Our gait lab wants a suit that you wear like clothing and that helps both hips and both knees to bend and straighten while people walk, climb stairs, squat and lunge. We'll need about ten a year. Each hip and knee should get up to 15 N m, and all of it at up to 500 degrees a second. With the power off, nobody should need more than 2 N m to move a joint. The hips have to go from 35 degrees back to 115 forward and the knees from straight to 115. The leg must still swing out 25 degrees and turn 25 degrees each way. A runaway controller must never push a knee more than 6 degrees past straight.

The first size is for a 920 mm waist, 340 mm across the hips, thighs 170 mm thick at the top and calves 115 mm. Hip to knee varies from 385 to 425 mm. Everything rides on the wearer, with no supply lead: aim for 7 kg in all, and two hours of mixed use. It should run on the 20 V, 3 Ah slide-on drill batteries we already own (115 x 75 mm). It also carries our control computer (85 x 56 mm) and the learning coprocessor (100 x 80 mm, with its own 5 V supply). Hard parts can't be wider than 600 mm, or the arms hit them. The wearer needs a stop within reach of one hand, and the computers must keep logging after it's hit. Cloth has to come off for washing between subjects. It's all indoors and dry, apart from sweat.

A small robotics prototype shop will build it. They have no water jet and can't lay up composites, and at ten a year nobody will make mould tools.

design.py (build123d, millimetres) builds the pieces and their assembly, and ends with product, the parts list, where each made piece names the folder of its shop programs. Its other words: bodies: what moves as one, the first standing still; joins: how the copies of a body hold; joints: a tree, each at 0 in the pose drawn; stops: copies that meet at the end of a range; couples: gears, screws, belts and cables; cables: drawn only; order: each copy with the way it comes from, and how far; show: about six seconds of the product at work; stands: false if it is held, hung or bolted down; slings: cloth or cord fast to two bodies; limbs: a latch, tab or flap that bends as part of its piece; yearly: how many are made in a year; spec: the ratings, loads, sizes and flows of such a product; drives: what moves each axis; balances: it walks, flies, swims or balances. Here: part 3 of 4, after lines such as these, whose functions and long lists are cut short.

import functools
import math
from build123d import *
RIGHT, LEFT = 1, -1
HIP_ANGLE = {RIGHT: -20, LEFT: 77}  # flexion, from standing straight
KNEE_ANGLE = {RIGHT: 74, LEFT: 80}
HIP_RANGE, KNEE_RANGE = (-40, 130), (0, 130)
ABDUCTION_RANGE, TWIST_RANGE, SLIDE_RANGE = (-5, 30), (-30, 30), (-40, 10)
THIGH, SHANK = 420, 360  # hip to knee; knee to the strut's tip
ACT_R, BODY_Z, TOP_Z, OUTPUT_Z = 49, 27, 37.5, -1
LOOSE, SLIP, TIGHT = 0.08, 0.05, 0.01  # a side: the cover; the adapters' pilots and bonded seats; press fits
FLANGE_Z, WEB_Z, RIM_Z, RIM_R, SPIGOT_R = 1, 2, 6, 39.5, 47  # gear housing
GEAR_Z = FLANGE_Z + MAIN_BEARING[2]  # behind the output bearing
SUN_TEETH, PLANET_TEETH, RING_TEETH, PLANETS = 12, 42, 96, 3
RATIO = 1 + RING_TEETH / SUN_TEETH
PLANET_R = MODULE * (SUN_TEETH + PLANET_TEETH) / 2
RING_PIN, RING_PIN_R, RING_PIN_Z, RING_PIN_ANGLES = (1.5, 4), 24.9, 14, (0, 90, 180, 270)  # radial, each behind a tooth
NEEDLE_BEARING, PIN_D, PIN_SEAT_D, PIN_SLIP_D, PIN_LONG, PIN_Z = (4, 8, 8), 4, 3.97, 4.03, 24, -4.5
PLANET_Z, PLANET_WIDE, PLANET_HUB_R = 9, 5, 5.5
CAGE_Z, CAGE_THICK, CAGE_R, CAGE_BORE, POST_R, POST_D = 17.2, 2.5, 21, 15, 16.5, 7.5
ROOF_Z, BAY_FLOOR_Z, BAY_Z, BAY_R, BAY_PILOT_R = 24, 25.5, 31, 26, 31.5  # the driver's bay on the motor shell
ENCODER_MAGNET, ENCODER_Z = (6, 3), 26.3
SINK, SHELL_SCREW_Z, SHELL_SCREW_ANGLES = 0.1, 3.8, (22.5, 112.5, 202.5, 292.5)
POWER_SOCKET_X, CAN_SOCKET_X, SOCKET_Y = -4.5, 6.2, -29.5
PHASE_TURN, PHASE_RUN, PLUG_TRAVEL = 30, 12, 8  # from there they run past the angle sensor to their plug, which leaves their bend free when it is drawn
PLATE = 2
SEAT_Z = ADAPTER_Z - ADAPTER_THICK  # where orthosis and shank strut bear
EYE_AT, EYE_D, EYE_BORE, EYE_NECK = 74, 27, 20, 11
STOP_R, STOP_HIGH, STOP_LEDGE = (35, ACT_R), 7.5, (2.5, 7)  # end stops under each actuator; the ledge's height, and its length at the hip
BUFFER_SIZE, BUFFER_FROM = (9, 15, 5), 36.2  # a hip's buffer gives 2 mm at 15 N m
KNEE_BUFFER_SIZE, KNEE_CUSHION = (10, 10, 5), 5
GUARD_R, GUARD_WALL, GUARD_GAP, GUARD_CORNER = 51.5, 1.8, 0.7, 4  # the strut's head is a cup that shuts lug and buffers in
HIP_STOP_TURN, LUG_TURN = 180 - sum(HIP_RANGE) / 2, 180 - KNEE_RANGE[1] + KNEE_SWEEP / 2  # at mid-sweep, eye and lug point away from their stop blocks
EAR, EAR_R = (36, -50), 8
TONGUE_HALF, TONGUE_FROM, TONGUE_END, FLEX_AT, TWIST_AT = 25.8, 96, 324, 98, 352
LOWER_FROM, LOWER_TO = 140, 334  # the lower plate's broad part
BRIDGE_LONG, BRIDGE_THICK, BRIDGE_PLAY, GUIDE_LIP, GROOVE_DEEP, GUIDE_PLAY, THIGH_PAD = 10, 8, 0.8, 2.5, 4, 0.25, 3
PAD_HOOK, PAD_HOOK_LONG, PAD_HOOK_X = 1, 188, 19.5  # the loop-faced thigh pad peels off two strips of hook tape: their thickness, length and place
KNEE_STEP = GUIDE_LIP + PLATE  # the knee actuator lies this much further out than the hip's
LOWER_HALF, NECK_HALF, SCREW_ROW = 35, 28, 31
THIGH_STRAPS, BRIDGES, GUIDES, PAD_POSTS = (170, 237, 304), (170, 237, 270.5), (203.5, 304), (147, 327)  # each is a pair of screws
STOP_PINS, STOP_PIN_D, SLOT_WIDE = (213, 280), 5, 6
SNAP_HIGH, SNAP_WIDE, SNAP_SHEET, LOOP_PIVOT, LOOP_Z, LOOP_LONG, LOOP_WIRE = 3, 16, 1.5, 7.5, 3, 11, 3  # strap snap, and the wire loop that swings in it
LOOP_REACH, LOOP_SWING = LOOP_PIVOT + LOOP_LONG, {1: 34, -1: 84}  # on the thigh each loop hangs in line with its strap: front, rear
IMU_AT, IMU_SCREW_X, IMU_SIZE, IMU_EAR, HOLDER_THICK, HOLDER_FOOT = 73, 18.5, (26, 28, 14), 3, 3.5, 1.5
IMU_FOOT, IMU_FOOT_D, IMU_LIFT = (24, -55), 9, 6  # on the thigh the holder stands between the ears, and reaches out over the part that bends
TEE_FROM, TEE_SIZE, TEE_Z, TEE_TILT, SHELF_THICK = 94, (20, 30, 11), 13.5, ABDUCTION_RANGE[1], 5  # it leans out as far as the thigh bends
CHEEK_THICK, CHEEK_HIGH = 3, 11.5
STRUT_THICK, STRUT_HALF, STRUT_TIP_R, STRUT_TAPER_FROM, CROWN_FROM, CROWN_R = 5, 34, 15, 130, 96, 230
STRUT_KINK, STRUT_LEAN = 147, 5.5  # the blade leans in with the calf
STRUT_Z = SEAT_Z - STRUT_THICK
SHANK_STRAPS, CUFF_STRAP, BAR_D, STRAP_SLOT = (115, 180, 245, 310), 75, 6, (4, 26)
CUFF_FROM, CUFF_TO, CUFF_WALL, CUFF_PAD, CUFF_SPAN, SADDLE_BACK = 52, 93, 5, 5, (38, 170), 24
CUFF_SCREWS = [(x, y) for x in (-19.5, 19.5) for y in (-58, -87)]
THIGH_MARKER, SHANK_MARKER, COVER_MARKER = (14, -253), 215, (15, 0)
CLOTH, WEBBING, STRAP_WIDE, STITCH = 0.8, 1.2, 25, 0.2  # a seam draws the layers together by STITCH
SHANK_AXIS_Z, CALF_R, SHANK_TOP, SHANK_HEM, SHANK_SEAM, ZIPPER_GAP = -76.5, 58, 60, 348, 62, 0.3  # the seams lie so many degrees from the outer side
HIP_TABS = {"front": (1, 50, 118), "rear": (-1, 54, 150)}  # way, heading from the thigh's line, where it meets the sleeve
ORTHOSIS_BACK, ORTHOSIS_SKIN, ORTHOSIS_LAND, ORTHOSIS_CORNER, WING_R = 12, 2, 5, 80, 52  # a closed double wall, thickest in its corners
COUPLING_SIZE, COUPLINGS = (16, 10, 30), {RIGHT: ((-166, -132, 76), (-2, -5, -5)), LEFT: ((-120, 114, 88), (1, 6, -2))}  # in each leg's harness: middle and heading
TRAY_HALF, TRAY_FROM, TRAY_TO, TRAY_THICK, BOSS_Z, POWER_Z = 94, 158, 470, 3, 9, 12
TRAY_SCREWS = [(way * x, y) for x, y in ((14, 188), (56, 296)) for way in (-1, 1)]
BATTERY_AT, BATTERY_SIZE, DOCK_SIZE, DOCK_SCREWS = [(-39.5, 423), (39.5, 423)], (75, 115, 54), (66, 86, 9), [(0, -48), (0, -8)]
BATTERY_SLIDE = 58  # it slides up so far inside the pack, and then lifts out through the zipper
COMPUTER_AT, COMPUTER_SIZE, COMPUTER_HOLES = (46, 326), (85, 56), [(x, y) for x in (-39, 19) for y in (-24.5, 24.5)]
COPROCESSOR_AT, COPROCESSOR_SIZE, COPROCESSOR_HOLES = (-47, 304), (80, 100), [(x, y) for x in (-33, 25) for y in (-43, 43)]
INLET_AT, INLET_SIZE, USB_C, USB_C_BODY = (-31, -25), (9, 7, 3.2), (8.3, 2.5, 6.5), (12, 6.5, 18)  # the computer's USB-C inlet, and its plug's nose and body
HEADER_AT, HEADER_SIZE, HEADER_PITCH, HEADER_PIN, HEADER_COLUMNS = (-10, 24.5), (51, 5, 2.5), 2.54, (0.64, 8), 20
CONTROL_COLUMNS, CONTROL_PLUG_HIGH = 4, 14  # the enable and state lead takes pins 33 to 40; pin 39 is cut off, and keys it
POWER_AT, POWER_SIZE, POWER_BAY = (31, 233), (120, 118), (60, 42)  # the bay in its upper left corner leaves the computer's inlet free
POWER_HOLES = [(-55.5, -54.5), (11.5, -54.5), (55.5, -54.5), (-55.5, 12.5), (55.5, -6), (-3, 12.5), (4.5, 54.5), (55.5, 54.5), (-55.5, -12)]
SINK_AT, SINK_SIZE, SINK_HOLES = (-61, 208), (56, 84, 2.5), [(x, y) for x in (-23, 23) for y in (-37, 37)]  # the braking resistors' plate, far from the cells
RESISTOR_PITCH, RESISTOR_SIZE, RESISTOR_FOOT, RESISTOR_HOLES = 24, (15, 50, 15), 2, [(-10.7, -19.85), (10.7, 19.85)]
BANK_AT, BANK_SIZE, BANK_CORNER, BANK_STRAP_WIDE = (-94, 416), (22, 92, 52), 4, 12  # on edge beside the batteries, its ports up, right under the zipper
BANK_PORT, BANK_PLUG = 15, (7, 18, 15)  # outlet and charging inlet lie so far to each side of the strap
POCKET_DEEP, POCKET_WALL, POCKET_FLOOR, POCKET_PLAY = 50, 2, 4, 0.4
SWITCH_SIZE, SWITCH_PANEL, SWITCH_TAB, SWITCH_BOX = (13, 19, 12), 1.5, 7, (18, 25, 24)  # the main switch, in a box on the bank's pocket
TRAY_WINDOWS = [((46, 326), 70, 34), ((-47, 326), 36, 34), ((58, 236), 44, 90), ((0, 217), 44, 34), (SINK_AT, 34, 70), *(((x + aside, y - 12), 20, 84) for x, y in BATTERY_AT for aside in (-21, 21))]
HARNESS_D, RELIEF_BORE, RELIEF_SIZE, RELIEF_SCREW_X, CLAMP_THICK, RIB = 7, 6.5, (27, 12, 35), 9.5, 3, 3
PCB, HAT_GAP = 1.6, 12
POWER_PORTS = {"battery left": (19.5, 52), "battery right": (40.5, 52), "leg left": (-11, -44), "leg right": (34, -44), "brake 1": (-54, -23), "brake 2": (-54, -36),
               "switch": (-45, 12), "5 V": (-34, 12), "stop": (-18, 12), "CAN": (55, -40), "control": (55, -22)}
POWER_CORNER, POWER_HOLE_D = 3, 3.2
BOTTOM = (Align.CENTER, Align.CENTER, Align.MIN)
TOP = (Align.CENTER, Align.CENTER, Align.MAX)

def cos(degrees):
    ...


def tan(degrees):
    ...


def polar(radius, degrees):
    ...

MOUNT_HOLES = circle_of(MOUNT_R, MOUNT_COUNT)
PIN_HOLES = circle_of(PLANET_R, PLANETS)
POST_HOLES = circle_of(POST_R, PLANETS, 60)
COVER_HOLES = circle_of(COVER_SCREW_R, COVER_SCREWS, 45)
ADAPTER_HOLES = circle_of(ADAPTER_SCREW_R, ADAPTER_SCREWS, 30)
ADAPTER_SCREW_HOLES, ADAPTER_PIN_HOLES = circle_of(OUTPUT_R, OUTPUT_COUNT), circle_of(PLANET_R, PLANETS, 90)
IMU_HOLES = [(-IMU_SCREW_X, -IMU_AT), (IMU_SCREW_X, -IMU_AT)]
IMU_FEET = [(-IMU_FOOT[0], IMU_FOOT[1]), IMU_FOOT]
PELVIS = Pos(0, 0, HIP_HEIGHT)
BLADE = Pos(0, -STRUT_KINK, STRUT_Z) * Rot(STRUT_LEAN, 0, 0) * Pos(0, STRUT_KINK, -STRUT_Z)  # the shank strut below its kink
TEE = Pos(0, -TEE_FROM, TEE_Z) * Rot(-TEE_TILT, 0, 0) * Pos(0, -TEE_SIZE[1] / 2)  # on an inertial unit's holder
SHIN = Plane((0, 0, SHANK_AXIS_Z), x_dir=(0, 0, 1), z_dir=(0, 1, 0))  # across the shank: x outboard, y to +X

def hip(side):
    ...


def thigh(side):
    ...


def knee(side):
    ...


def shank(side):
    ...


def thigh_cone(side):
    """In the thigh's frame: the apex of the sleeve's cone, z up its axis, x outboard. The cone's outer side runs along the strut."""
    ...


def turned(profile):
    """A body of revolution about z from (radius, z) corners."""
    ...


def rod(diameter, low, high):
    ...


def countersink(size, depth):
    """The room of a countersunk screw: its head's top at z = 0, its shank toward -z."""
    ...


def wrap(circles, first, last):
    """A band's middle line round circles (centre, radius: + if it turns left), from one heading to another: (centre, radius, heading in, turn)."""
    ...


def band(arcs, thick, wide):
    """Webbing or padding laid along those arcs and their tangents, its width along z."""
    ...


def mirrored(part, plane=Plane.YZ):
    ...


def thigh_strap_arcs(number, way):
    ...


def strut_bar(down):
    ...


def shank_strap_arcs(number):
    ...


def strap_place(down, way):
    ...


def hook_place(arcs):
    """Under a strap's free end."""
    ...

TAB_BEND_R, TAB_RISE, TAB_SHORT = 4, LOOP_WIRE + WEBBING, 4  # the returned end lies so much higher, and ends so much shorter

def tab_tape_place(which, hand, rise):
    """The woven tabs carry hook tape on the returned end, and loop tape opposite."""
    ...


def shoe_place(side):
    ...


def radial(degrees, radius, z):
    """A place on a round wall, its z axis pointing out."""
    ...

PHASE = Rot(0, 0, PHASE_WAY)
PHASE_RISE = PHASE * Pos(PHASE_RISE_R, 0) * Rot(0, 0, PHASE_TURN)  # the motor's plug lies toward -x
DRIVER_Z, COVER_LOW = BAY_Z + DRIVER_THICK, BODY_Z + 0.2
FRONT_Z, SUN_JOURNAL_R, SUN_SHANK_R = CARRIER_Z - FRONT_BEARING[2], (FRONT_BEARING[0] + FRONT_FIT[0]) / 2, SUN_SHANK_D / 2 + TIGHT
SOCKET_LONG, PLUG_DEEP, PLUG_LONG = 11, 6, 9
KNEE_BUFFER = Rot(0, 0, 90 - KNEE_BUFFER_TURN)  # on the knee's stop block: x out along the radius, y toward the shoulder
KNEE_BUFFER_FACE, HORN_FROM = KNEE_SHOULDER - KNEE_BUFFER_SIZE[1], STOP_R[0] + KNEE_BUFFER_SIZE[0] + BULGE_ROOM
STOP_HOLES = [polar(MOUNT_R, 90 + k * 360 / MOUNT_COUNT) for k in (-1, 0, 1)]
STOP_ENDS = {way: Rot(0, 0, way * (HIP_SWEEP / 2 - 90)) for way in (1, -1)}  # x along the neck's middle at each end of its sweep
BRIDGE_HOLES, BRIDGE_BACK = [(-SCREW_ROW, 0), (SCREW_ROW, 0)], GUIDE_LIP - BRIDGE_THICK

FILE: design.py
def bridge(play, lip):
    """Spans the tongue under the lower plate. It is short, so that both plates stay free to bend and twist."""
    half = TONGUE_HALF + play
    with BuildPart() as span:
        with BuildSketch(Plane.XY.offset(BRIDGE_BACK)):
            RectangleRounded(2 * LOWER_HALF, BRIDGE_LONG, 2)
        extrude(amount=BRIDGE_THICK)
        with Locations((0, 0, -PLATE - play)):
            Box(2 * half, BRIDGE_LONG, PLATE + 2 * play, align=BOTTOM, mode=Mode.SUBTRACT)
            Box(2 * (half - lip), BRIDGE_LONG, BRIDGE_THICK, align=BOTTOM, mode=Mode.SUBTRACT)
        chamfer(span.edges().filter_by(lambda edge: abs(edge.center().Y) > BRIDGE_LONG / 2 - 0.01 and abs(edge.center().X) < half + 0.01 and BRIDGE_BACK + 1 < edge.center().Z < 0), 0.5)  # leads the tongue in
        with Locations(*BRIDGE_HOLES):
            Hole(2)  # for M3 inserts
    return span.part


def make_slide_guide():
    """Two of these pass the torque from plate to plate."""
    return bridge(GUIDE_PLAY, GROOVE_DEEP)


def make_pad_bridge():
    return bridge(BRIDGE_PLAY, 0)


def make_pad_post():
    """Carries a corner of the pad beside the tongue, and leaves both ends of the lower plate free."""
    with BuildPart() as post:
        with BuildSketch(Plane.XY.offset(BRIDGE_BACK)):
            RectangleRounded(2 * (LOWER_HALF - SCREW_ROW), BRIDGE_LONG, 2)
        extrude(amount=BRIDGE_THICK)
        Hole(2)  # for an M3 insert
    return post.part


def make_thigh_pad():
    with BuildPart() as pad:  # between the bridges and the leg
        with BuildSketch():
            RectangleRounded(2 * (SCREW_ROW + 2), LOWER_TO - LOWER_FROM, 6)
        extrude(amount=THIGH_PAD)
    return pad.part


def make_thigh_pad_hook():
    """One of two strips along the pad, bonded to bridges, guides and posts."""
    with BuildPart() as hook:
        Box(STRAP_WIDE, PAD_HOOK_LONG, PAD_HOOK, align=BOTTOM)
    return hook.part


@functools.cache
def shank_strut():
    """The right one. Its head guards the knee's stop; below the kink the blade leans in, and its face is crowned."""
    lean = STRUT_THICK * tan(STRUT_LEAN / 2)
    with BuildPart() as strut:
        with BuildSketch(Plane.YZ) as side_view:
            tip = [(BLADE * Pos(0, -SHANK - 5, z)).position for z in (STRUT_Z, SEAT_Z)]
            Polygon((STRUT_HALF, SEAT_Z), (-STRUT_KINK - lean, SEAT_Z), (tip[1].Y, tip[1].Z), (tip[0].Y, tip[0].Z), (-STRUT_KINK, STRUT_Z), (STRUT_HALF, STRUT_Z), align=None)
        extrude(amount=STRUT_HALF, both=True)
        with BuildSketch(Plane.XY.offset(SHANK_AXIS_Z)) as outline:
            Polygon((STRUT_HALF, 0), (-STRUT_HALF, 0), (-STRUT_HALF, -STRUT_TAPER_FROM), (-STRUT_TIP_R, STRUT_TIP_R - SHANK), (STRUT_TIP_R, STRUT_TIP_R - SHANK), (STRUT_HALF, -STRUT_TAPER_FROM), align=None)
            Circle(STRUT_HALF)
            with Locations((0, STRUT_TIP_R - SHANK)):
                Circle(STRUT_TIP_R)
        extrude(amount=-SHANK_AXIS_Z, mode=Mode.INTERSECT)
        for place, start in ((Pos(), CROWN_FROM), (BLADE, STRUT_KINK - 10)):
            with BuildSketch(Plane(place * Plane.XZ.offset(start).location)):
                with Locations((0, SEAT_Z)):
                    Rectangle(3 * STRUT_HALF, 16)
                with Locations((0, SEAT_Z - CROWN_R - 0.05)):
                    Circle(CROWN_R, mode=Mode.SUBTRACT)
            extrude(amount=SHANK, mode=Mode.SUBTRACT)
        with BuildSketch(Plane.XZ) as guard:
            with Locations((0, STRUT_Z)):
                Rectangle(GUARD_R, -PLATE - GUARD_GAP - STRUT_Z, align=Align.MIN)
            fillet(guard.vertices().group_by(Axis.X)[-1].sort_by(Axis.Y)[0], GUARD_CORNER)
            with Locations((0, STRUT_Z + GUARD_WALL)):
                RectangleRounded(2 * (GUARD_R - GUARD_WALL), -2 * STRUT_Z, GUARD_CORNER - GUARD_WALL, align=(Align.CENTER, Align.MIN), mode=Mode.SUBTRACT)
        revolve(axis=Axis.Z)
        for down, way in SHANK_SLOTS:  # a round bar outside each slot for 25 mm webbing
            x, z = strut_bar(down)
            bar = (BLADE if down > STRUT_KINK else Pos()) * strap_place(down, way) * Pos(x, z)
            add(bar * Box(20, 16, STRAP_SLOT[1], mode=Mode.PRIVATE).moved(Pos(10 - BAR_D / 2 - STRAP_SLOT[0], 0)), mode=Mode.SUBTRACT)
            add(bar * rod(BAR_D, -STRAP_SLOT[1] / 2 - 3, STRAP_SLOT[1] / 2 + 3))
        add(BLADE * Pos(0, -SHANK_MARKER) * rod(14, SEAT_Z - 2, SEAT_Z + 0.3))
        add([Rot(0, 0, -LUG_TURN) * Pos(x, y, STRUT_Z) * Rot(180, 0, 0) * countersink(3, 8) for x, y in ADAPTER_HOLES], mode=Mode.SUBTRACT)
        add([Pos(x, y) * rod(4, STRUT_Z - 1, SEAT_Z + 1) for x, y in CUFF_SCREWS + IMU_HOLES], mode=Mode.SUBTRACT)  # for M3 inserts
    return strut.part


SHANK_SLOTS = [(CUFF_STRAP, -1), *((down, way) for down in SHANK_STRAPS for way in (1, -1))]


STRUT_NEST = Rot(0, 0, 30)  # the struts are drawn aslant, as they lie in the printer


def make_shank_strut_right():
    with BuildPart() as strut:
        add(STRUT_NEST * shank_strut())
    return strut.part


def make_shank_strut_left():
    with BuildPart() as strut:
        add(STRUT_NEST * mirrored(shank_strut()))
    return strut.part


CUFF_R = CALF_R + CLOTH + CUFF_PAD


def shin_cuff():
    """The right one: a saddle across the strut, and a shell round the shin that is deepest in front."""
    outer, seat = CUFF_R + CUFF_WALL, SEAT_Z - SHANK_AXIS_Z
    with BuildPart() as cuff:
        with BuildSketch(SHIN.offset(-CUFF_TO - 12)) as section:
            Polygon((seat + CUFF_WALL, -SADDLE_BACK), (seat + CUFF_WALL, STRUT_HALF + 9), polar(outer + 1, 68), (0, STRUT_HALF + 0.4), (seat, STRUT_HALF + 0.4), (seat, -SADDLE_BACK), align=None)
            fillet(section.vertices().group_by(Axis.X)[-1].sort_by(Axis.Y)[-1], 8)
            Circle(CUFF_R, mode=Mode.SUBTRACT)
            with BuildLine():
                CenterArc((0, 0), CUFF_R + CUFF_WALL / 2, CUFF_SPAN[0], CUFF_SPAN[1] - CUFF_SPAN[0])
            trace(line_width=CUFF_WALL)
        extrude(amount=CUFF_TO - CUFF_FROM + 24)
        with BuildSketch(Plane.YZ.offset(-SADDLE_BACK)) as front_view:
            inner_end = SHANK_AXIS_Z + CUFF_R * cos(CUFF_SPAN[1]) + 1
            Polygon((-CUFF_FROM, 0), (-CUFF_TO, 0), (-CUFF_TO, STRUT_Z - 10), (-CUFF_TO - 9, SHANK_AXIS_Z), (-CUFF_TO, inner_end - 8), (-CUFF_FROM, inner_end - 8), (-CUFF_FROM - 4, SHANK_AXIS_Z), (-CUFF_FROM, STRUT_Z - 10), align=None)
            fillet(front_view.vertices().group_by(Axis.Y)[1], 60)
        extrude(amount=2 * outer, mode=Mode.INTERSECT)
        add([Pos(x, y) * rod(3.4, SEAT_Z - 1, 0) for x, y in CUFF_SCREWS + IMU_HOLES], mode=Mode.SUBTRACT)
    return cuff.part


def make_shin_cuff_right():
    return shin_cuff()


def make_shin_cuff_left():
    return mirrored(shin_cuff())


CUFF_PAD_WIDE = CUFF_TO - SHANK_TOP - 1


def cuff_pad_arcs():
    return wrap([((0, SHANK_AXIS_Z), CUFF_R - CUFF_PAD / 2)], 182 - CUFF_SPAN[1], 178 - CUFF_SPAN[0])


def make_cuff_pad():
    return band(cuff_pad_arcs(), CUFF_PAD, CUFF_PAD_WIDE)


def imu_foot(grow):
    with BuildSketch() as foot:
        with Locations((0, -IMU_AT)):
            RectangleRounded(IMU_SIZE[0] + 2 * grow, IMU_SIZE[1] + 2 * grow, 2 + grow)
            SlotCenterToCenter(2 * IMU_SCREW_X, IMU_FOOT_D)
        with Locations(*IMU_HOLES):
            Circle(1.7, mode=Mode.SUBTRACT)
    return foot.face()

def imu_cradle():
    """Locates the inertial unit between lip and cheeks, and carries the harness tee on a shelf clear of the slide."""
    end, half = -IMU_AT - IMU_SIZE[1] / 2 - 0.3, IMU_SIZE[0] / 2 + 0.3
    tee_end = TEE_SIZE[1] / 2
    shelf = [(TEE * Pos(0, y, z)).position for y, z in ((tee_end + 0.3, 3), (tee_end + 0.3, 0), (-tee_end, 0), (-tee_end, -SHELF_THICK), (tee_end, -SHELF_THICK))]
    with BuildPart() as holder:
        extrude(imu_foot(2.3), HOLDER_THICK, dir=(0, 0, 1))
        with BuildSketch():
            with Locations((0, -TEE_FROM)):
                Rectangle(2 * (half + CHEEK_THICK), TEE_FROM - IMU_AT - 5.5, align=(Align.CENTER, Align.MIN))
            with Locations((0, end)):
                Rectangle(2 * half, IMU_SIZE[1], align=(Align.CENTER, Align.MIN), mode=Mode.SUBTRACT)
        extrude(amount=CHEEK_HIGH)
        with BuildSketch(Plane.YZ):
            Polygon((end, 0), (end, shelf[0].Z), *((corner.Y, corner.Z) for corner in shelf), (-TEE_FROM, 0), align=None)
            with Locations((-IMU_AT + IMU_SIZE[1] / 2 + 0.3, 0)):
                Rectangle(2, HOLDER_THICK + 2.5, align=Align.MIN)
        extrude(amount=TEE_SIZE[0] / 2, both=True)
        add(TEE * rod(4, -SHELF_THICK - 1, 1), mode=Mode.SUBTRACT)  # for an M3 insert
    return holder.part


def make_imu_holder():
    """On the shin cuff, where it stands on a narrow foot under its screws."""
    with BuildPart() as holder:
        add(imu_cradle())
        with BuildSketch():
            Rectangle(2 * ACT_R, 2 * THIGH)
            with Locations((0, -IMU_AT)):
                Rectangle(2 * ACT_R, IMU_FOOT_D, mode=Mode.SUBTRACT)
        extrude(amount=HOLDER_FOOT, mode=Mode.SUBTRACT)
    return holder.part


def make_thigh_imu_holder():
    """Its two feet are screwed to the plate where that is widest, so no hole weakens the tongue."""
    with BuildPart() as holder:
        add(Pos(0, 0, IMU_LIFT) * imu_cradle())
        with BuildSketch(Plane.XY.offset(IMU_LIFT / 2)):  # an arm to each foot
            for foot, hole in zip(IMU_FEET, IMU_HOLES):
                SlotCenterPoint((Vector(foot) + Vector(hole)) / 2, foot, IMU_FOOT_D)
        extrude(amount=IMU_LIFT / 2 + HOLDER_THICK)
        with Locations(*IMU_FEET):
            Cylinder(IMU_FOOT_D / 2, IMU_LIFT, align=BOTTOM)
            Hole(1.7)
        with Locations(*IMU_HOLES):
            Hole(2)  # for M3 inserts
    return holder.part


def make_imu():
    with BuildPart() as imu:
        with Locations((0, -IMU_AT)):
            Box(*IMU_SIZE, align=BOTTOM)
        fillet(imu.edges().filter_by(Axis.Z), 2)
        chamfer(imu.faces().sort_by(Axis.Z)[-1].edges(), 0.8)
        extrude(imu_foot(0), IMU_EAR, dir=(0, 0, 1))
    return imu.part


def make_harness_tee():
    with BuildPart() as tee:
        Box(*TEE_SIZE, align=BOTTOM)
        fillet(tee.edges().filter_by(Axis.Z), 3)
        Hole(1.7)
        with Locations((0, -8, TEE_SIZE[2]), (0, 8, TEE_SIZE[2])):
            Box(TEE_SIZE[0], 1.2, 1.6, mode=Mode.SUBTRACT)  # seams between its three plugs
    return tee.part


def make_harness_coupling():
    """Plug and socket, pushed together: here a leg's harness parts from the pack."""
    with BuildPart() as coupling:
        Box(*COUPLING_SIZE)
        fillet(coupling.edges().filter_by(Axis.Z), 2)
        with Locations((COUPLING_SIZE[0] / 2, 0), (-COUPLING_SIZE[0] / 2, 0)):
            Box(2, COUPLING_SIZE[1], 8, mode=Mode.SUBTRACT)  # finger grips
        Hole(HARNESS_D / 2 + 0.5)
    return coupling.part


# ---- Electronics
def moved(points, at):
    return [(x + at[0], y + at[1]) for x, y in points]


POCKET = [size + 2 * (POCKET_PLAY + POCKET_WALL) for size in BANK_SIZE[::2]]
BANK = Plane((BANK_AT[0], BANK_AT[1] - BANK_SIZE[1] / 2, TRAY_THICK + POCKET_PLAY + BANK_SIZE[2] / 2), x_dir=(1, 0, 0), z_dir=(0, 1, 0)).location  # on the pocket's floor: z up, y toward the tray
SWITCH = BANK * Pos((POCKET[0] - SWITCH_BOX[0]) / 2, POCKET_WALL - (POCKET[1] + SWITCH_BOX[1]) / 2, POCKET_DEEP)
INLET = Plane((INLET_AT[0], INLET_AT[1] - INLET_SIZE[1] / 2, PCB + INLET_SIZE[2] / 2), x_dir=(1, 0, 0), z_dir=(0, -1, 0)).location  # on the computer: z out of the mouth
CONTROL_AT = (HEADER_AT[0] + (HEADER_COLUMNS - CONTROL_COLUMNS) * HEADER_PITCH / 2, HEADER_AT[1])
RESISTOR_AT = [(way * RESISTOR_PITCH / 2, 0) for way in (-1, 1)]
SINK_SCREWS, RESISTOR_SCREWS = moved(SINK_HOLES, SINK_AT), [point for at in RESISTOR_AT for point in moved(RESISTOR_HOLES, at)]
RELIEF_AT = {side: (POWER_AT[0] + POWER_PORTS[port][0], TRAY_FROM + RELIEF_SIZE[1] / 2) for side, port in ((RIGHT, "leg right"), (LEFT, "leg left"))}
RELIEF_SCREWS = [point for at in RELIEF_AT.values() for point in moved([(-RELIEF_SCREW_X, 0), (RELIEF_SCREW_X, 0)], at)]
COPROCESSOR_SCREWS, POWER_SCREWS = moved(COPROCESSOR_HOLES, COPROCESSOR_AT), moved(POWER_HOLES, POWER_AT)
DOCK_HOLES = [point for at in BATTERY_AT for point in moved(DOCK_SCREWS, at)]


def make_electronics_tray():
    with BuildPart() as tray:
        with BuildSketch():
            with Locations((0, (TRAY_FROM + TRAY_TO) / 2)):
                RectangleRounded(2 * TRAY_HALF, TRAY_TO - TRAY_FROM, 14)
            for at, wide, high in TRAY_WINDOWS:
                with Locations(at):
                    RectangleRounded(wide, high, 8, mode=Mode.SUBTRACT)  # windows for air and weight
        extrude(amount=TRAY_THICK)
        with Locations((0, (POWER_AT[1] + TRAY_TO) / 2)):
            Box(4, TRAY_TO - POWER_AT[1], BOSS_Z - 1, align=BOTTOM)  # spine
        with BuildSketch():
            with Locations((0, (TRAY_FROM + TRAY_TO) / 2)):  # rim
                RectangleRounded(2 * TRAY_HALF, TRAY_TO - TRAY_FROM, 14)
                RectangleRounded(2 * (TRAY_HALF - RIB), TRAY_TO - TRAY_FROM - 2 * RIB, 14 - RIB, mode=Mode.SUBTRACT)
        extrude(amount=BOSS_Z - 1)
        with BuildSketch(Plane(BANK).offset(-POCKET_FLOOR)):  # the power bank's pocket
            RectangleRounded(*POCKET, POCKET_WALL)
            Rectangle(POCKET[0], BANK.position.Z, align=(Align.CENTER, Align.MIN))
        extrude(amount=POCKET_FLOOR + POCKET_DEEP)
        with BuildSketch(Plane(SWITCH)) as box:  # the switch's box shrouds its terminals
            Rectangle(*SWITCH_BOX[:2])
            fillet(box.vertices().group_by(Axis.Y)[0], POCKET_WALL)
        extrude(amount=-SWITCH_BOX[2])
        room = [size - 2 * POCKET_WALL for size in POCKET]
        with Locations(BANK):
            Box(*room, TRAY_TO - BANK.position.Y, align=BOTTOM, mode=Mode.SUBTRACT)
        with BuildSketch(Plane(BANK).offset(POCKET_DEEP - POCKET_WALL)):  # its lead-in
            Rectangle(*room)
        extrude(amount=POCKET_WALL, taper=-20, mode=Mode.SUBTRACT)
        with Locations(BANK * Pos(0, 0, WEBBING - POCKET_FLOOR)):  # a groove for the strap
            Box(POCKET[0], BANK_STRAP_WIDE + 1, WEBBING, align=TOP, mode=Mode.SUBTRACT)
        with Locations(SWITCH):
            Box(*(size + POCKET_PLAY for size in SWITCH_SIZE[:2]), SWITCH_PANEL, align=TOP, mode=Mode.SUBTRACT)
            with Locations((0, 0, -SWITCH_PANEL)):
                Box(*(size - 2 * POCKET_WALL for size in SWITCH_BOX[:2]), SWITCH_BOX[2], align=TOP, mode=Mode.SUBTRACT)
        with Locations(*RELIEF_AT.values()):  # a saddle for each leg's harness
            Box(*RELIEF_SIZE, align=BOTTOM)
            with Locations((0, 0, RELIEF_SIZE[2])):
                Cylinder(RELIEF_BORE / 2, RELIEF_SIZE[1], rotation=(90, 0, 0), mode=Mode.SUBTRACT)
        with Locations(*((x, y, RELIEF_SIZE[2]) for x, y in RELIEF_SCREWS)):
            Hole(1.15, 9)
        for holes, boss, high, bore in ((COPROCESSOR_SCREWS, 7, BOSS_Z, 2.3), (POWER_SCREWS, 7, POWER_Z, 2.3), (DOCK_HOLES, 14, BOSS_Z, 2.3), (SINK_SCREWS, 7, POWER_Z, 2.3),
                                        (moved(COMPUTER_HOLES, COMPUTER_AT), 7.5, BOSS_Z, 3.5), (TRAY_SCREWS, 10, BOSS_Z - 1, 5)):
            with Locations(*holes):
                Cylinder(boss / 2, high, align=BOTTOM)
                Hole(bore / 2)
    return tray.part


def make_resistor_plate():
    """Spreads the braking resistors' heat, and stands them off the tray."""
    with BuildPart() as plate:
        with BuildSketch():
            RectangleRounded(*SINK_SIZE[:2], 4)
            with Locations(*SINK_HOLES):
                Circle(1.7, mode=Mode.SUBTRACT)
        extrude(amount=SINK_SIZE[2])
        with Locations(*RESISTOR_SCREWS):
            Hole(1.5)
    return plate.part


def make_brake_resistor():
    with BuildPart() as resistor:
        Box(*RESISTOR_SIZE, align=BOTTOM)
        with Locations((0, 0, RESISTOR_SIZE[2])):
            with GridLocations(3, 0, 4, 1):
                Box(1.5, RESISTOR_SIZE[1], 4, mode=Mode.SUBTRACT)  # fins
        with Locations(*RESISTOR_HOLES):
            Box(7, 10, RESISTOR_FOOT, align=BOTTOM)
            Hole(1.6)
    return resistor.part


def make_bank_strap():
    """Round pocket and power bank; it is peeled open to take the bank out."""
    half, low, top = POCKET[0] / 2, WEBBING - POCKET_FLOOR, BANK_SIZE[1]
    with BuildPart() as strap:
        with BuildSketch(Plane.XZ) as loop:
            Polygon((-half, low), (half, low), (half, POCKET_DEEP), (BANK_SIZE[0] / 2, top), (-BANK_SIZE[0] / 2, top), (-half, POCKET_DEEP), align=None)
            fillet(loop.vertices().group_by(Axis.Y)[-1], BANK_CORNER)
            inside = loop.face()
            offset(amount=WEBBING)
            add(inside, mode=Mode.SUBTRACT)
        extrude(amount=BANK_STRAP_WIDE / 2, both=True)
    return strap.part


SWITCH_TABS = [(x, y) for x in (-3, 3) for y in (-5, 5)]


def make_main_switch():
    """Snaps into a panel at z = 0."""
    wide, long, deep = SWITCH_SIZE
    with BuildPart() as switch:
        Box(*SWITCH_SIZE, align=TOP)
        Box(wide + 2, long + 2, 2, align=BOTTOM)
        with BuildSketch(Plane.YZ):
            Polygon((long / 2, -SWITCH_PANEL), (long / 2, 2 - deep), (long / 2 + 0.8, -SWITCH_PANEL), align=None)
            mirror(about=Plane.YZ)
        extrude(amount=3, both=True)
        with Locations(*((x, y, -deep) for x, y in SWITCH_TABS)):
            Box(4.8, 0.8, SWITCH_TAB, align=TOP)
    return switch.part


def make_switch_rocker():
    half = SWITCH_SIZE[1] / 2 - 2
    with BuildPart() as rocker:
        with BuildSketch(Plane.YZ):
            Polygon((-half, 2), (half, 2), (half, 2.5), (0, 3), (-half, 6), align=None)
        extrude(amount=SWITCH_SIZE[0] / 2 - 1.5, both=True)
    return rocker.part


def make_harness_clamp():
    """Screwed down on its saddle, it squeezes the sleeve, so that a snag doesn't reach the power board."""
    with BuildPart() as clamp:
        with BuildSketch(Plane.XZ):
            Rectangle(RELIEF_SIZE[0], 2 * CLAMP_THICK)
            Circle(RELIEF_BORE / 2 + CLAMP_THICK)
            Circle(RELIEF_BORE / 2, mode=Mode.SUBTRACT)
        extrude(amount=RELIEF_SIZE[1] / 2, both=True)
        split(bisect_by=Plane.XY)
        with GridLocations(2 * RELIEF_SCREW_X, 0, 2, 1):
            Hole(1.7)
    return clamp.part


def usb_c_nose(grow=0):
    with BuildPart() as nose:
        with BuildSketch():
            SlotOverall(*(size + 2 * grow for size in USB_C[:2]))
        extrude(amount=-USB_C[2])
    return nose.part


def make_power_bank():
    thick, long, wide = BANK_SIZE
    with BuildPart() as bank:
        Box(thick, wide, long, align=BOTTOM)
        fillet(bank.edges(), BANK_CORNER)
        with Locations((0, -BANK_PORT, long - 1)):
            Box(BANK_PLUG[0], BANK_PLUG[2], BANK_PLUG[1] + 1, align=BOTTOM)  # its lead's USB plug
        add(Pos(0, BANK_PORT, long) * Rot(0, 0, 90) * usb_c_nose(), mode=Mode.SUBTRACT)  # the charging inlet
    return bank.part


def bare_board(size, holes, bore, corner=3, bay=None):
    with BuildPart() as board:
        with BuildSketch() as outline:
            Rectangle(*size)
            if bay:
                with Locations((-size[0] / 2, size[1] / 2)):
                    Rectangle(*bay, align=(Align.MIN, Align.MAX), mode=Mode.SUBTRACT)
            fillet(outline.vertices(), corner)
            with Locations(*holes):
                Circle(bore / 2, mode=Mode.SUBTRACT)
        extrude(amount=PCB)
    return board.part


def module(size, holes, bore, parts):
    """A bought board; parts are (x, y, width, length, height) on its top."""
    with BuildPart() as board:
        add(bare_board(size, holes, bore))
        for x, y, *room in parts:
            with Locations((x, y, PCB)):
                Box(*room, align=BOTTOM)
    return board.part


def make_power_board():
    return bare_board(POWER_SIZE, POWER_HOLES, POWER_HOLE_D, POWER_CORNER, POWER_BAY)


def make_computer():
    """Ethernet, two USB stacks, the 40-pin header, the processor, memory and the USB-C inlet."""
    with BuildPart() as computer:
        add(module(COMPUTER_SIZE, COMPUTER_HOLES, 2.7, [(34, 18, 21, 16, 13.5), (36, -1, 17, 13, 15.5), (36, -19, 17, 13, 15.5), (*HEADER_AT, *HEADER_SIZE), (-13, 4, 15, 15, 2.4), (3, 4, 10, 14, 1.2), (*INLET_AT, *INLET_SIZE)]))
        add(INLET * usb_c_nose(), mode=Mode.SUBTRACT)
    return computer.part


def make_computer_plug():
    with BuildPart() as plug:
        with BuildSketch():
            SlotOverall(*USB_C_BODY[:2])
        extrude(amount=USB_C_BODY[2])
        add(usb_c_nose(2 * TIGHT))
    return plug.part


def header_pins(columns):
    """Two rows, less the pin that is cut off."""
    pins = [((k - (columns - 1) / 2) * HEADER_PITCH, way * HEADER_PITCH / 2) for k in range(columns) for way in (-1, 1)]
    return pins[:-2] + pins[-1:]


def make_control_plug():
    grip = HEADER_PIN[0] - 4 * TIGHT
    with BuildPart() as plug:
        Box(CONTROL_COLUMNS * HEADER_PITCH, 2 * HEADER_PITCH, CONTROL_PLUG_HIGH, align=BOTTOM)
        with Locations(*header_pins(CONTROL_COLUMNS)):
            Box(grip, grip, HEADER_PIN[1] + 1, align=BOTTOM, mode=Mode.SUBTRACT)
    return plug.part


def make_can_board():
    """Two CAN channels, each with its terminal and 120 ohm end; its stacking socket reaches down to the computer's header, and brings the pins up again."""
    with BuildPart() as board:
        with Locations((-10, 0)):
            add(module((65, 56), moved(COMPUTER_HOLES, (10, 0)), 2.7, [part for x in (-12, 8) for part in ((x, -22, 11, 8, 8.5), (x, 4, 12, 8, 2.5), (x, -9, 4, 5, 1.5))]))
        with Locations(HEADER_AT):
            Box(*HEADER_SIZE[:2], HAT_GAP - HEADER_SIZE[2], align=TOP)
            with Locations(*header_pins(HEADER_COLUMNS)):
                Box(HEADER_PIN[0], HEADER_PIN[0], PCB + HEADER_PIN[1], align=BOTTOM)
    return board.part


def make_coprocessor():
    """Carrier board with Ethernet, USB and supply sockets, and the module under its finned sink."""
    fins = [(x, 2, 1.2, 58, 25) for x in range(-4, 36, 4)]
    return module(COPROCESSOR_SIZE, COPROCESSOR_HOLES, 3.2, [(13, 2, 45, 70, 8), (14, 2, 39, 58, 11), *fins, (-30, 28, 21, 16, 13.5), (-32, 8, 17, 13, 15.5), (-32, -10, 17, 13, 15.5), (-33, -30, 14, 9, 11)])


RAIL = [(21, 5), (21, 8), (25, 8), (25, 11)]  # half of the slide-on rail's section
LATCH_Y, RAIL_END = 36, BATTERY_SLIDE - BATTERY_SIZE[1] / 2 - 0.5


def slide_rail(grow, start, end):
    with BuildPart() as rail:
        with BuildSketch(Plane.XZ.offset(-start)):
            half = [(x + grow, z + grow * lift) for (x, z), lift in zip(RAIL, (-5, -1, -1, 1))]
            Polygon(*half, *((-x, z) for x, z in half[::-1]), align=None)
        extrude(amount=start - end)
    return rail.part


def make_battery_dock():
    wide, long, _ = DOCK_SIZE
    with BuildPart() as dock:
        with Locations((0, -BATTERY_SIZE[1] / 2 - 10)):
            Box(wide, BATTERY_SIZE[1] / 2 + 10 + long / 2, RAIL[0][1], align=(Align.CENTER, Align.MIN, Align.MIN))
            Box(wide, 10, 18, align=(Align.CENTER, Align.MIN, Align.MIN))  # terminal block
        add(slide_rail(0, -BATTERY_SIZE[1] / 2, RAIL_END))
        with Locations((0, LATCH_Y, RAIL[0][1])):
            Box(24.4, 5.4, 2, mode=Mode.SUBTRACT)  # the battery's latch drops in here
        add([Pos(x, y) * turned([(0, -1), (1.7, -1), (1.7, 3), (3.5, 3), (3.5, 12), (0, 12)]) for x, y in DOCK_SCREWS], mode=Mode.SUBTRACT)
    return dock.part


def make_battery():
    base = RAIL[0][1] + 0.1
    with BuildPart() as battery:
        with Locations((0, 0, base)):
            Box(*BATTERY_SIZE, align=BOTTOM)
        fillet(battery.edges().filter_by(Axis.Z), 7)
        fillet(battery.faces().sort_by(Axis.Z)[-1].edges(), 5)
        add(slide_rail(0.1, -BATTERY_SIZE[1], RAIL_END + 0.1), mode=Mode.SUBTRACT)
        with BuildSketch(Plane.YZ):
            Polygon((LATCH_Y - 2.5, base), (LATCH_Y + 2.5, base - 0.8), (LATCH_Y + 2.5, base), align=None)
        extrude(amount=12, both=True)
        with Locations((0, BATTERY_SIZE[1] / 2, base + 12)):
            Box(30, 4, 14)  # release button
    return battery.part


# ---- Every copy: its piece, the link that carries it, its place, and how it goes in
PLACES, BODIES, JOINS, JOINTS, STOPS, COUPLES, DRIVES, SLINGS, LIMBS = {}, {"pelvis": []}, [], [], [], [], [], [], []
NAMES = {RIGHT: "right", LEFT: "left"}
OUT, IN = (0, 0, 1), (0, 0, -1)
FLIP = Rot(180, 0, 0)


def point(place, *at):
    return [round(v, 3) for v in (place * Pos(*at)).position]


def direction(place, way):
    return [round(v, 6) for v in ((place * Pos(way)).position - place.position).normalized()]


def copy(piece, body, place):
    PLACES.setdefault(piece, []).append(place)
    name = f"{piece}-{len(PLACES[piece])}"
    BODIES.setdefault(body, []).append(name)
    return name


def copies(piece, body, place, holes, z, turn=Pos()):
    return [copy(piece, body, place * Pos(x, y, z) * turn) for x, y in holes]


def step(names, place=None, way=OUT, travel=40):
    names = names if isinstance(names, list) else [names]
    return {"put": names, "from": direction(place, way), "travel": travel} if place else {"put": names}


def soft_step(names, how="threaded"):
    return {"put": names if isinstance(names, list) else [names], "in_place": how}


def group(name, steps, place=None, way=OUT, travel=40):
    return [{"group": name, "steps": steps}, step("@" + name, place, way, travel)]


def hinge(name, on, moves, place, axis, **more):
    JOINTS.append({"name": name, "type": "hinge", "on": on, "moves": moves, "at": point(place, 0, 0, 0), "axis": direction(place, axis), **more})


def limb(name, body, plate, place, root, axis, span):
    """The part of a thigh plate below that root, with the copies that were listed on it."""
    carried = BODIES.pop(name)
    BODIES[body] += carried
    LIMBS.append({"name": name, "of": plate, "box": [[-2 * ACT_R, -THIGH - 2 * ACT_R, -10], [2 * ACT_R, root[1], 10]], "at": point(place, *root), "axis": direction(place, axis), "range": list(span), "with": carried})


def actuator(joint, case, output, at, carrier_angle, sense, axis):
    """One actuator, its housing at that place. sense is +1 where the output follows the joint, -1 where the housing does."""
    carrier_at, rotor_at, rotor = at * Rot(0, 0, carrier_angle), at * Rot(0, 0, RATIO * carrier_angle), f"{joint} rotor"
    planet_turn = -carrier_angle * RING_TEETH / PLANET_TEETH + 180 / PLANET_TEETH
    housing, shell = copy("Gear housing", case, at), copy("Motor shell", case, at)
    main = [copy(f"Output bearing {part}", body, at * Pos(0, 0, FLANGE_Z)) for part, body in (("outer ring", case), ("balls", case), ("inner ring", output))]
    front = [copy(f"Sun bearing {part} ring", body, at * Pos(0, 0, FRONT_Z)) for part, body in (("outer", output), ("inner", rotor))]
    rear = [copy(f"Rotor bearing {part} ring", body, at * Pos(0, 0, ROOF_Z)) for part, body in (("outer", case), ("inner", rotor))]
    ring_gear = copy("Ring gear", case, at * Pos(0, 0, GEAR_Z))
    stator = [copy("Stator stack", case, at), copy("Stator windings", case, at)]
    carrier, pins = copy("Planet carrier", output, carrier_at), copies("Planet pin", output, carrier_at, PIN_HOLES, PIN_Z)
    bell, sun, magnets = (copy(piece, rotor, rotor_at) for piece in ("Rotor bell", "Sun gear", "Magnet ring"))
    encoder = copy("Encoder magnet", rotor, rotor_at * Pos(0, 0, ENCODER_Z))
    duct, pin_places = copy("Lead duct", case, at * PHASE), [at * radial(angle, RING_PIN_R, RING_PIN_Z) for angle in RING_PIN_ANGLES]
    ring_pins = [copy("Ring pin", case, place) for place in pin_places]
    hinge(rotor, case, rotor, at, axis)
    planet_steps = []
    for k in range(PLANETS):
        body, place = f"{joint} planet {k + 1}", carrier_at * Rot(0, 0, 360 * k / PLANETS) * Pos(PLANET_R, 0, PLANET_Z) * Rot(0, 0, planet_turn)
        planet, cup, needles = (copy(piece, body, place) for piece in ("Planet gear", "Needle bearing cup", "Needle bearing needles"))
        hinge(body, output, body, place, axis)
        COUPLES.append({"follows": body, "drive": joint, "ratio": -sense * RING_TEETH / PLANET_TEETH, "between": [planet, ring_gear], "planet": True})
        JOINS.append([cup, planet, "press"])
        planet_steps += group(body, [step(planet), step([cup, needles], at)], at)
    COUPLES.append({"follows": rotor, "drive": body, "ratio": -RATIO * PLANET_TEETH / RING_TEETH, "between": [sun, planet], "planet": True})
    DRIVES.append({"joint": joint, "by": [stator[0], magnets], "rated": 9, "peak": 15, "speed": 1300, "brake": False})
    JOINS.extend([*([a, b, "press"] for a, b in ((main[0], housing), (main[2], carrier), (front[0], carrier), (front[1], sun), (rear[0], shell), (rear[1], bell), (sun, bell))),
                  *([pin, carrier, "press"] for pin in pins), *([pin, ring_gear, "glue"] for pin in ring_pins),
                  *([bonded, housing, "glue"] for bonded in (ring_gear, stator[0], duct)), [magnets, bell, "glue"], [encoder, bell, "glue"]])
    sockets = [(kind, at * Pos(x, SOCKET_Y, DRIVER_Z)) for kind, x in (("Power", POWER_SOCKET_X), ("CAN", CAN_SOCKET_X))]
    sockets.append(("Motor", at * PHASE_RISE * Pos(-PHASE_RUN - PLUG_LONG, 0, DRIVER_Z) * Rot(0, 0, 90)))
    driver = [copy("Motor driver", case, at), *(copy(f"{kind} socket", case, place) for kind, place in sockets)]
    plugs = [copy(f"{kind} plug", case, place) for kind, place in sockets]
    JOINS.extend([plug, socket, "press"] for plug, socket in zip(plugs, driver[1:]))
    cover, marker = copy("Driver cover", case, at), copy("Marker", case, at * Pos(axis[2] * COVER_MARKER[0], COVER_MARKER[1], TOP_Z))
    JOINS.append([marker, cover, "glue"])
    shell_screws = [radial(angle, ACT_R - SINK, SHELL_SCREW_Z) for angle in SHELL_SCREW_ANGLES]
    return [step(housing), step(main, at), *group(f"{joint} ring", [step(ring_gear), *map(step, ring_pins, pin_places)], at), step(stator, at),
            *group(f"{joint} carrier", [step(carrier), step(front, at), step(pins, at)], at), *planet_steps, step(copy("Planet cage", output, carrier_at), at),
            step(copies("Sunk screw M3x16", output, carrier_at, POST_HOLES, CAGE_Z + CAGE_THICK), at),
            *group(rotor, [step(bell), step(sun, at, IN), step(magnets, at, IN), step(encoder, at)], at), step(duct, at * PHASE, (1, 0, 0)),
            *group(f"{joint} shell", [step(shell), step(rear, at, IN)], at),
            *(step(copy("Sunk screw M2x6", case, at * place), at * place) for place in shell_screws),
            step(driver, at), step(plugs[2], at * PHASE_RISE, (1, 0, 0), PLUG_TRAVEL), step(cover, at), step(copies("Sunk screw M2x12", case, at, COVER_HOLES, TOP_Z), at), step(plugs[:2], at, (0, -1, 0), 10), step(marker, at)]


def inertial_unit(body, at, holder, tapped=()):
    inserts = [(copy("Insert M3", body, place), place) for place in (at * TEE, *(at * Pos(x, y, HOLDER_THICK) for x, y in tapped))]
    JOINS.extend([insert, holder, "press"] for insert, _ in inserts)
    return [*group(f"{body} holder", [step(holder), *(step(insert, place) for insert, place in inserts)], at), step(copy("IMU", body, at * Pos(0, 0, HOLDER_THICK)), at),
            step(copy("Harness tee", body, at * TEE), at * TEE, (0, -1, 1)), step(copy("Button screw M3x16", body, at * TEE * Pos(0, 0, TEE_SIZE[2])), at * TEE, OUT, 20)]


def strap_snap(body, place, swing=0):
    """Stud, clip and loop; the loop comes last."""
    return [copy("Snap stud", body, place), copy("Snap clip", body, place), copy("Strap loop", body, place * Pos(LOOP_PIVOT, 0, LOOP_Z) * Rot(0, swing, 0))]


HIP_STOP = ("Stop block", "Stop buffer", [end * Pos(way * (BUFFER_FROM + BUFFER_SIZE[0] / 2), EYE_NECK / 2) for way, end in STOP_ENDS.items()])
KNEE_STOP = ("Knee stop block", "Knee stop buffer", [end * Pos(way * (STOP_R[0] + KNEE_BUFFER_SIZE[0] / 2), KNEE_BUFFER_FACE) for way, end in ((1, KNEE_BUFFER), (-1, KNEE_BUFFER.inverse()))])


def housing_screws(joint, body, at, stop, lug, ends):
    """Five screws and the stop block, which takes the other three. At each end of its range the lug meets a buffer."""
    place, (block_piece, buffer_piece, seats) = at * Pos(0, 0, -PLATE) * Rot(0, 180, 0), stop
    block = copy(block_piece, body, place)
    buffers = [copy(buffer_piece, body, place * seat * Pos(0, 0, STOP_LEDGE[0])) for seat in seats]
    JOINS.extend([buffer, block, "glue"] for buffer in buffers)
    STOPS.extend({"joint": joint, "at": end, "between": [lug, buffer]} for end, buffer in zip(ends, buffers))
    return [step(copies("Button screw M3x8", body, place, [hole for hole in MOUNT_HOLES if hole[1] < 1], 0), place), *group(f"{joint} stop", [step(block), step(buffers, place)], place),
            step(copies("Sunk screw M3x16", body, place, STOP_HOLES, STOP_HIGH), place)]

def leg_frame(side):
    """One side's frame, and the copies that the trousers are fastened to."""
    name, top, middle, low = NAMES[side], thigh(side), knee(side), shank(side)
    head, tongue, lower, neck, calf = (f"{name} {link}" for link in ("hip head", "abduction", "thigh", "twist", "shank"))
    flexion, hip_ends, knee_ends = (0, 0, side), [limit - HIP_ANGLE[side] for limit in HIP_RANGE], [limit - KNEE_ANGLE[side] for limit in KNEE_RANGE]
    hinge(f"{name} hip", "pelvis", head, top, flexion, range=hip_ends)
    plate, mount = copy("Upper thigh plate", head, top), copy("Hip mount", "pelvis", hip(side))
    JOINTS.append({"name": f"{name} slide", "type": "slide", "on": tongue, "moves": lower, "at": point(top, 0, -sum(GUIDES) / 2, -PLATE / 2), "axis": direction(top, (0, -1, 0)), "range": list(SLIDE_RANGE),
                   "holds_by": "load"})  # the wearer's thigh moves it
    hinge(f"{name} knee", neck, calf, middle, (0, 0, -side), range=knee_ends)

    ears = {which: top * Pos(side * way * EAR[0], EAR[1]) * Rot(0, 0, side * way * heading - 90) for which, (way, heading, _) in HIP_TABS.items()}
    snaps = {which: strap_snap(head, place) for which, place in ears.items()}
    upper_steps = [*actuator(f"{name} hip", head, "pelvis", top, 90 - side * HIP_ANGLE[side], -1, flexion), step(plate, top, IN),
                   *housing_screws(f"{name} hip", head, top * Rot(0, 0, side * HIP_STOP_TURN), HIP_STOP, mount, hip_ends[::-side]),
                   *(step(snaps[which], top) for which in ears), step([copy("Button screw M3x10", head, place * Pos(0, 0, -PLATE) * FLIP) for place in ears.values()], top, IN),
                   step([copy("Lock nut M3", head, place * Pos(0, 0, SNAP_HIGH)) for place in ears.values()], top),
                   *inertial_unit(head, top * Pos(0, 0, IMU_LIFT), copy("Thigh IMU holder", head, top), IMU_HOLES), step(copies("Button screw M3x8", head, top, IMU_HOLES, IMU_LIFT + HOLDER_THICK + IMU_EAR), top),
                   step(copies("Button screw M3x16", head, top, IMU_FEET, -PLATE, FLIP), top, IN), step(copies("Lock nut M3", head, top, IMU_FEET, IMU_LIFT + HOLDER_THICK), top),
                   step(mount, top, IN), step(copies("Sunk screw M4x16", "pelvis", hip(side), ADAPTER_SCREW_HOLES, SEAT_Z, FLIP), top, IN)]

    adapter_at, unit_at = low * Rot(0, 0, -side * LUG_TURN), low * Pos(0, 0, SEAT_Z + CUFF_WALL)
    lower_plate, adapter, strut = copy("Lower thigh plate", lower, top), copy("Knee adapter", calf, adapter_at), copy(f"Shank strut {name}", calf, low * STRUT_NEST.inverse())
    bridges, bridge_steps = [], []
    spans = [("Slide guide" if down in GUIDES else "Pad bridge", top * Pos(0, -down), BRIDGE_HOLES) for down in sorted(BRIDGES + GUIDES)]
    for piece, place, holes in [*spans, *(("Pad post", top * Pos(x, -down), [(0, 0)]) for down in PAD_POSTS for x, _ in BRIDGE_HOLES)]:
        bridges.append(copy(piece, lower, place))
        inserts = copies("Insert M3", lower, place, holes, GUIDE_LIP)
        JOINS.extend([insert, bridges[-1], "press"] for insert in inserts)
        bridge_steps += group(f"{name} bridge {len(bridges)}", [step(bridges[-1]), step(inserts, top)], top, IN)
    anchors = {(number, way): top * Pos(side * way * SCREW_ROW, -down, KNEE_STEP) * Rot(0, 0, 90 - 90 * side * way) for number, down in enumerate(THIGH_STRAPS) for way in (1, -1)}
    snaps |= {key: strap_snap(lower, place, LOOP_SWING[key[1]]) for key, place in anchors.items()}
    inserts = copies("Insert M3", calf, low, CUFF_SCREWS + IMU_HOLES, SEAT_Z)
    cuff = copy(f"Shin cuff {name}", calf, low)
    hooks_at = top * Pos(0, -(LOWER_FROM + LOWER_TO) / 2, BRIDGE_BACK - PAD_HOOK)
    pad, thigh_pad = copy("Cuff pad", calf, low * strap_place(CUFF_TO - CUFF_PAD_WIDE / 2, side)), copy("Thigh pad", lower, hooks_at * Pos(0, 0, -THIGH_PAD))
    thigh_hooks = copies("Thigh pad hook", lower, hooks_at, [(-PAD_HOOK_X, 0), (PAD_HOOK_X, 0)], 0)  # they hold the pad's whole face, as glue would, until it is peeled off
    broad = len(BRIDGES + GUIDES)  # these take both strips, and each post the one on its side
    JOINS.extend([hook, span, "glue"] for k, hook in enumerate(thigh_hooks) for span in bridges[:broad] + bridges[broad + k::2])
    markers = [copy("Marker", lower, top * Pos(side * THIGH_MARKER[0], THIGH_MARKER[1], KNEE_STEP)), copy("Marker", calf, low * BLADE * Pos(0, -SHANK_MARKER, SEAT_Z + 0.3))]
    JOINS.extend([*([insert, strut, "press"] for insert in inserts), *([thigh_pad, hook, "glue"] for hook in thigh_hooks), [pad, cuff, "glue"], [markers[0], lower_plate, "glue"], [markers[1], strut, "glue"]])
    lower_steps = [*actuator(f"{name} knee", neck, calf, middle * Rot(0, 0, 180), -90 - side * (KNEE_ANGLE[side] + LUG_TURN), 1, (0, 0, -side)), step(lower_plate, top, IN),
                   *housing_screws(f"{name} knee", neck, middle, KNEE_STOP, adapter, knee_ends[::-side]), *bridge_steps,
                   step(copies("Button screw M3x8", lower, top, [(x, -down) for x, _ in BRIDGE_HOLES for down in BRIDGES + GUIDES + PAD_POSTS if down not in THIGH_STRAPS], KNEE_STEP), top),
                   *(step(snaps[key], top) for key in anchors), step([copy("Button screw M3x10", lower, place * Pos(0, 0, SNAP_HIGH)) for place in anchors.values()], top),
                   step(adapter, top, IN), step(copies("Sunk screw M4x16", calf, adapter_at, ADAPTER_SCREW_HOLES, SEAT_Z, FLIP), top, IN),
                   *group(f"{name} strut", [step(strut), step(inserts, low)], low, IN), step(copies("Sunk screw M3x10", calf, adapter_at, ADAPTER_HOLES, STRUT_Z, FLIP), top, IN),
                   step(cuff, low, (side, 0, 0), 110), step(copies("Button screw M3x10", calf, low, CUFF_SCREWS, SEAT_Z + CUFF_WALL), low), step(pad, low, (0, -1, 0), 50),
                   *inertial_unit(calf, unit_at, copy("IMU holder", calf, unit_at)), step(copies("Button screw M3x16", calf, unit_at, IMU_HOLES, HOLDER_THICK + IMU_EAR), low), step(markers, top)]

    pin_holes = [(0, -down) for down in STOP_PINS]
    pins = copies("Stop pin", tongue, top, pin_holes, 0)
    STOPS.extend({"joint": f"{name} slide", "at": end, "between": [pins[0], lower_plate]} for end in SLIDE_RANGE)
    steps = [*upper_steps, *group(f"{name} lower leg", lower_steps, top, (0, -1, 0), 200), step(pins, top), step(copies("Sunk screw M3x6", tongue, top, pin_holes, -PLATE, FLIP), top, IN), step(thigh_hooks, top, IN), step(thigh_pad, top, IN)]
    steps = [*group(f"{name} leg", steps, top, OUT, 250), step(copies("Sunk screw M3x10", "pelvis", hip(side), ADAPTER_HOLES, SEAT_Z - ORTHOSIS_LAND, FLIP), top, IN)]
    # With the slide at its shortest, 76 mm of plate are free above the first strap and 62 below the last. Full abduction strains the upper length by 0.8%;
    # full twist shears the two by 0.9%, or the lower alone by 1.9%, which is 0.9% of strain. The straps keep the plates from buckling.
    limb(tongue, head, plate, top, (0, -FLEX_AT, -PLATE / 2), (-1, 0, 0), ABDUCTION_RANGE)
    limb(neck, lower, lower_plate, top, (0, -TWIST_AT, GUIDE_LIP + PLATE / 2), (0, side, 0), TWIST_RANGE)
    return steps, {key: snap[-1] for key, snap in snaps.items()} | {"strut": strut}


def trouser_leg(side, held, seat_stud):
    name, top, low = NAMES[side], thigh(side), shank(side)
    head, lower, calf = (f"{name} {link}" for link in ("hip head", "thigh", "shank"))
    seat, knee_cloth = copy(f"Seat knit {name}", "pelvis", PELVIS), copy(f"Knee knit {name}", lower, top)
    *wovens, knit = (copy(f"Thigh {panel}", lower, top * thigh_cone(side)) for panel in ("woven panel A", "woven panel B", "knit panel"))
    woven = dict(zip((1, -1), wovens))
    upper_halves = {1: copy("Calf woven panel", calf, low), -1: copy("Calf woven panel", calf, low * Pos(0, -SHANK_TOP - STRUT_KINK) * Rot(0, 0, 180))}
    lower_halves = {1: copy("Shank woven panel A", calf, low), -1: copy("Shank woven panel B", calf, low)}
    halves = [*upper_halves.values(), *lower_halves.values()]
    calf_knit, shank_knit, zipper = (copy(piece, calf, low) for piece in ("Calf knit panel", "Shank knit panel", "Shank zipper"))
    JOINS.extend([a, b, "sew"] for a, b in ((seat, seat_stud), wovens, *((cloth, half) for cloth in (seat, knit, knee_cloth) for half in wovens), (knee_cloth, calf_knit), (calf_knit, shank_knit),
                                            *zip(upper_halves.values(), lower_halves.values()), *zip(halves, (calf_knit, calf_knit, shank_knit, shank_knit)), *((half, zipper) for half in halves)))
    SLINGS.extend([[seat, "pelvis", lower], [knee_cloth, lower, calf]])
    straps = []

    def strap(piece, body, place, panel, eye, tapes):
        straps.append(copy(piece, body, place))
        sewn = [copy(tape, body, place * at) for tape, at in tapes]
        JOINS.extend([[straps[-1], eye, "tie"], *([straps[-1], other, "sew"] for other in (panel, *sewn))])  # its hook tape ties it round the bar
        straps.extend(sewn)

    for number, down in enumerate(THIGH_STRAPS):
        for edge, way in (("front", 1), ("rear", -1)):
            strap(f"Thigh strap {edge} {number + 1}", lower, top * strap_place(down, side * way), woven[side * way], held[number, way], [("Hook tape thigh", hook_place(thigh_strap_arcs(number, way)))])
    for down, way in SHANK_SLOTS:
        number = SHANK_STRAPS.index(max(down, SHANK_STRAPS[0]))
        lean, panels = (BLADE, lower_halves) if down > STRUT_KINK else (Pos(), upper_halves)
        strap(f"Shank strap {number + 1}", calf, low * lean * strap_place(down, side * way), panels[side * way], held["strut"], [(f"Hook tape {'calf' if number < 2 else 'ankle'}", hook_place(shank_strap_arcs(number)))])
    for which, (way, *_) in HIP_TABS.items():
        strap(f"Hip tab {which} {name}", head, top, woven[side * way], held[which], [(f"{tape} tape hip", tab_tape_place(which, side * way, rise)) for tape, rise in (("Loop", 0), ("Hook", TAB_RISE))])
        SLINGS.append([straps[-3], head, lower])
    sole, upper, insole, sock = (copy(f"{piece} {name}", calf, shoe_place(side)) for piece in ("Shoe sole", "Shoe upper", "Insole", "Sock"))
    JOINS.append([insole, sole, "rests"])
    return [*(soft_step(cloth, "opened") for cloth in (seat, *wovens, knit, knee_cloth, calf_knit, shank_knit, *halves, zipper)), *map(soft_step, straps),
            *group(f"{name} foot", [step([sole, upper]), soft_step(insole, "opened"), step(sock, low, (0, 1, 0), 100)], low, (0, -1, 0), 30)]
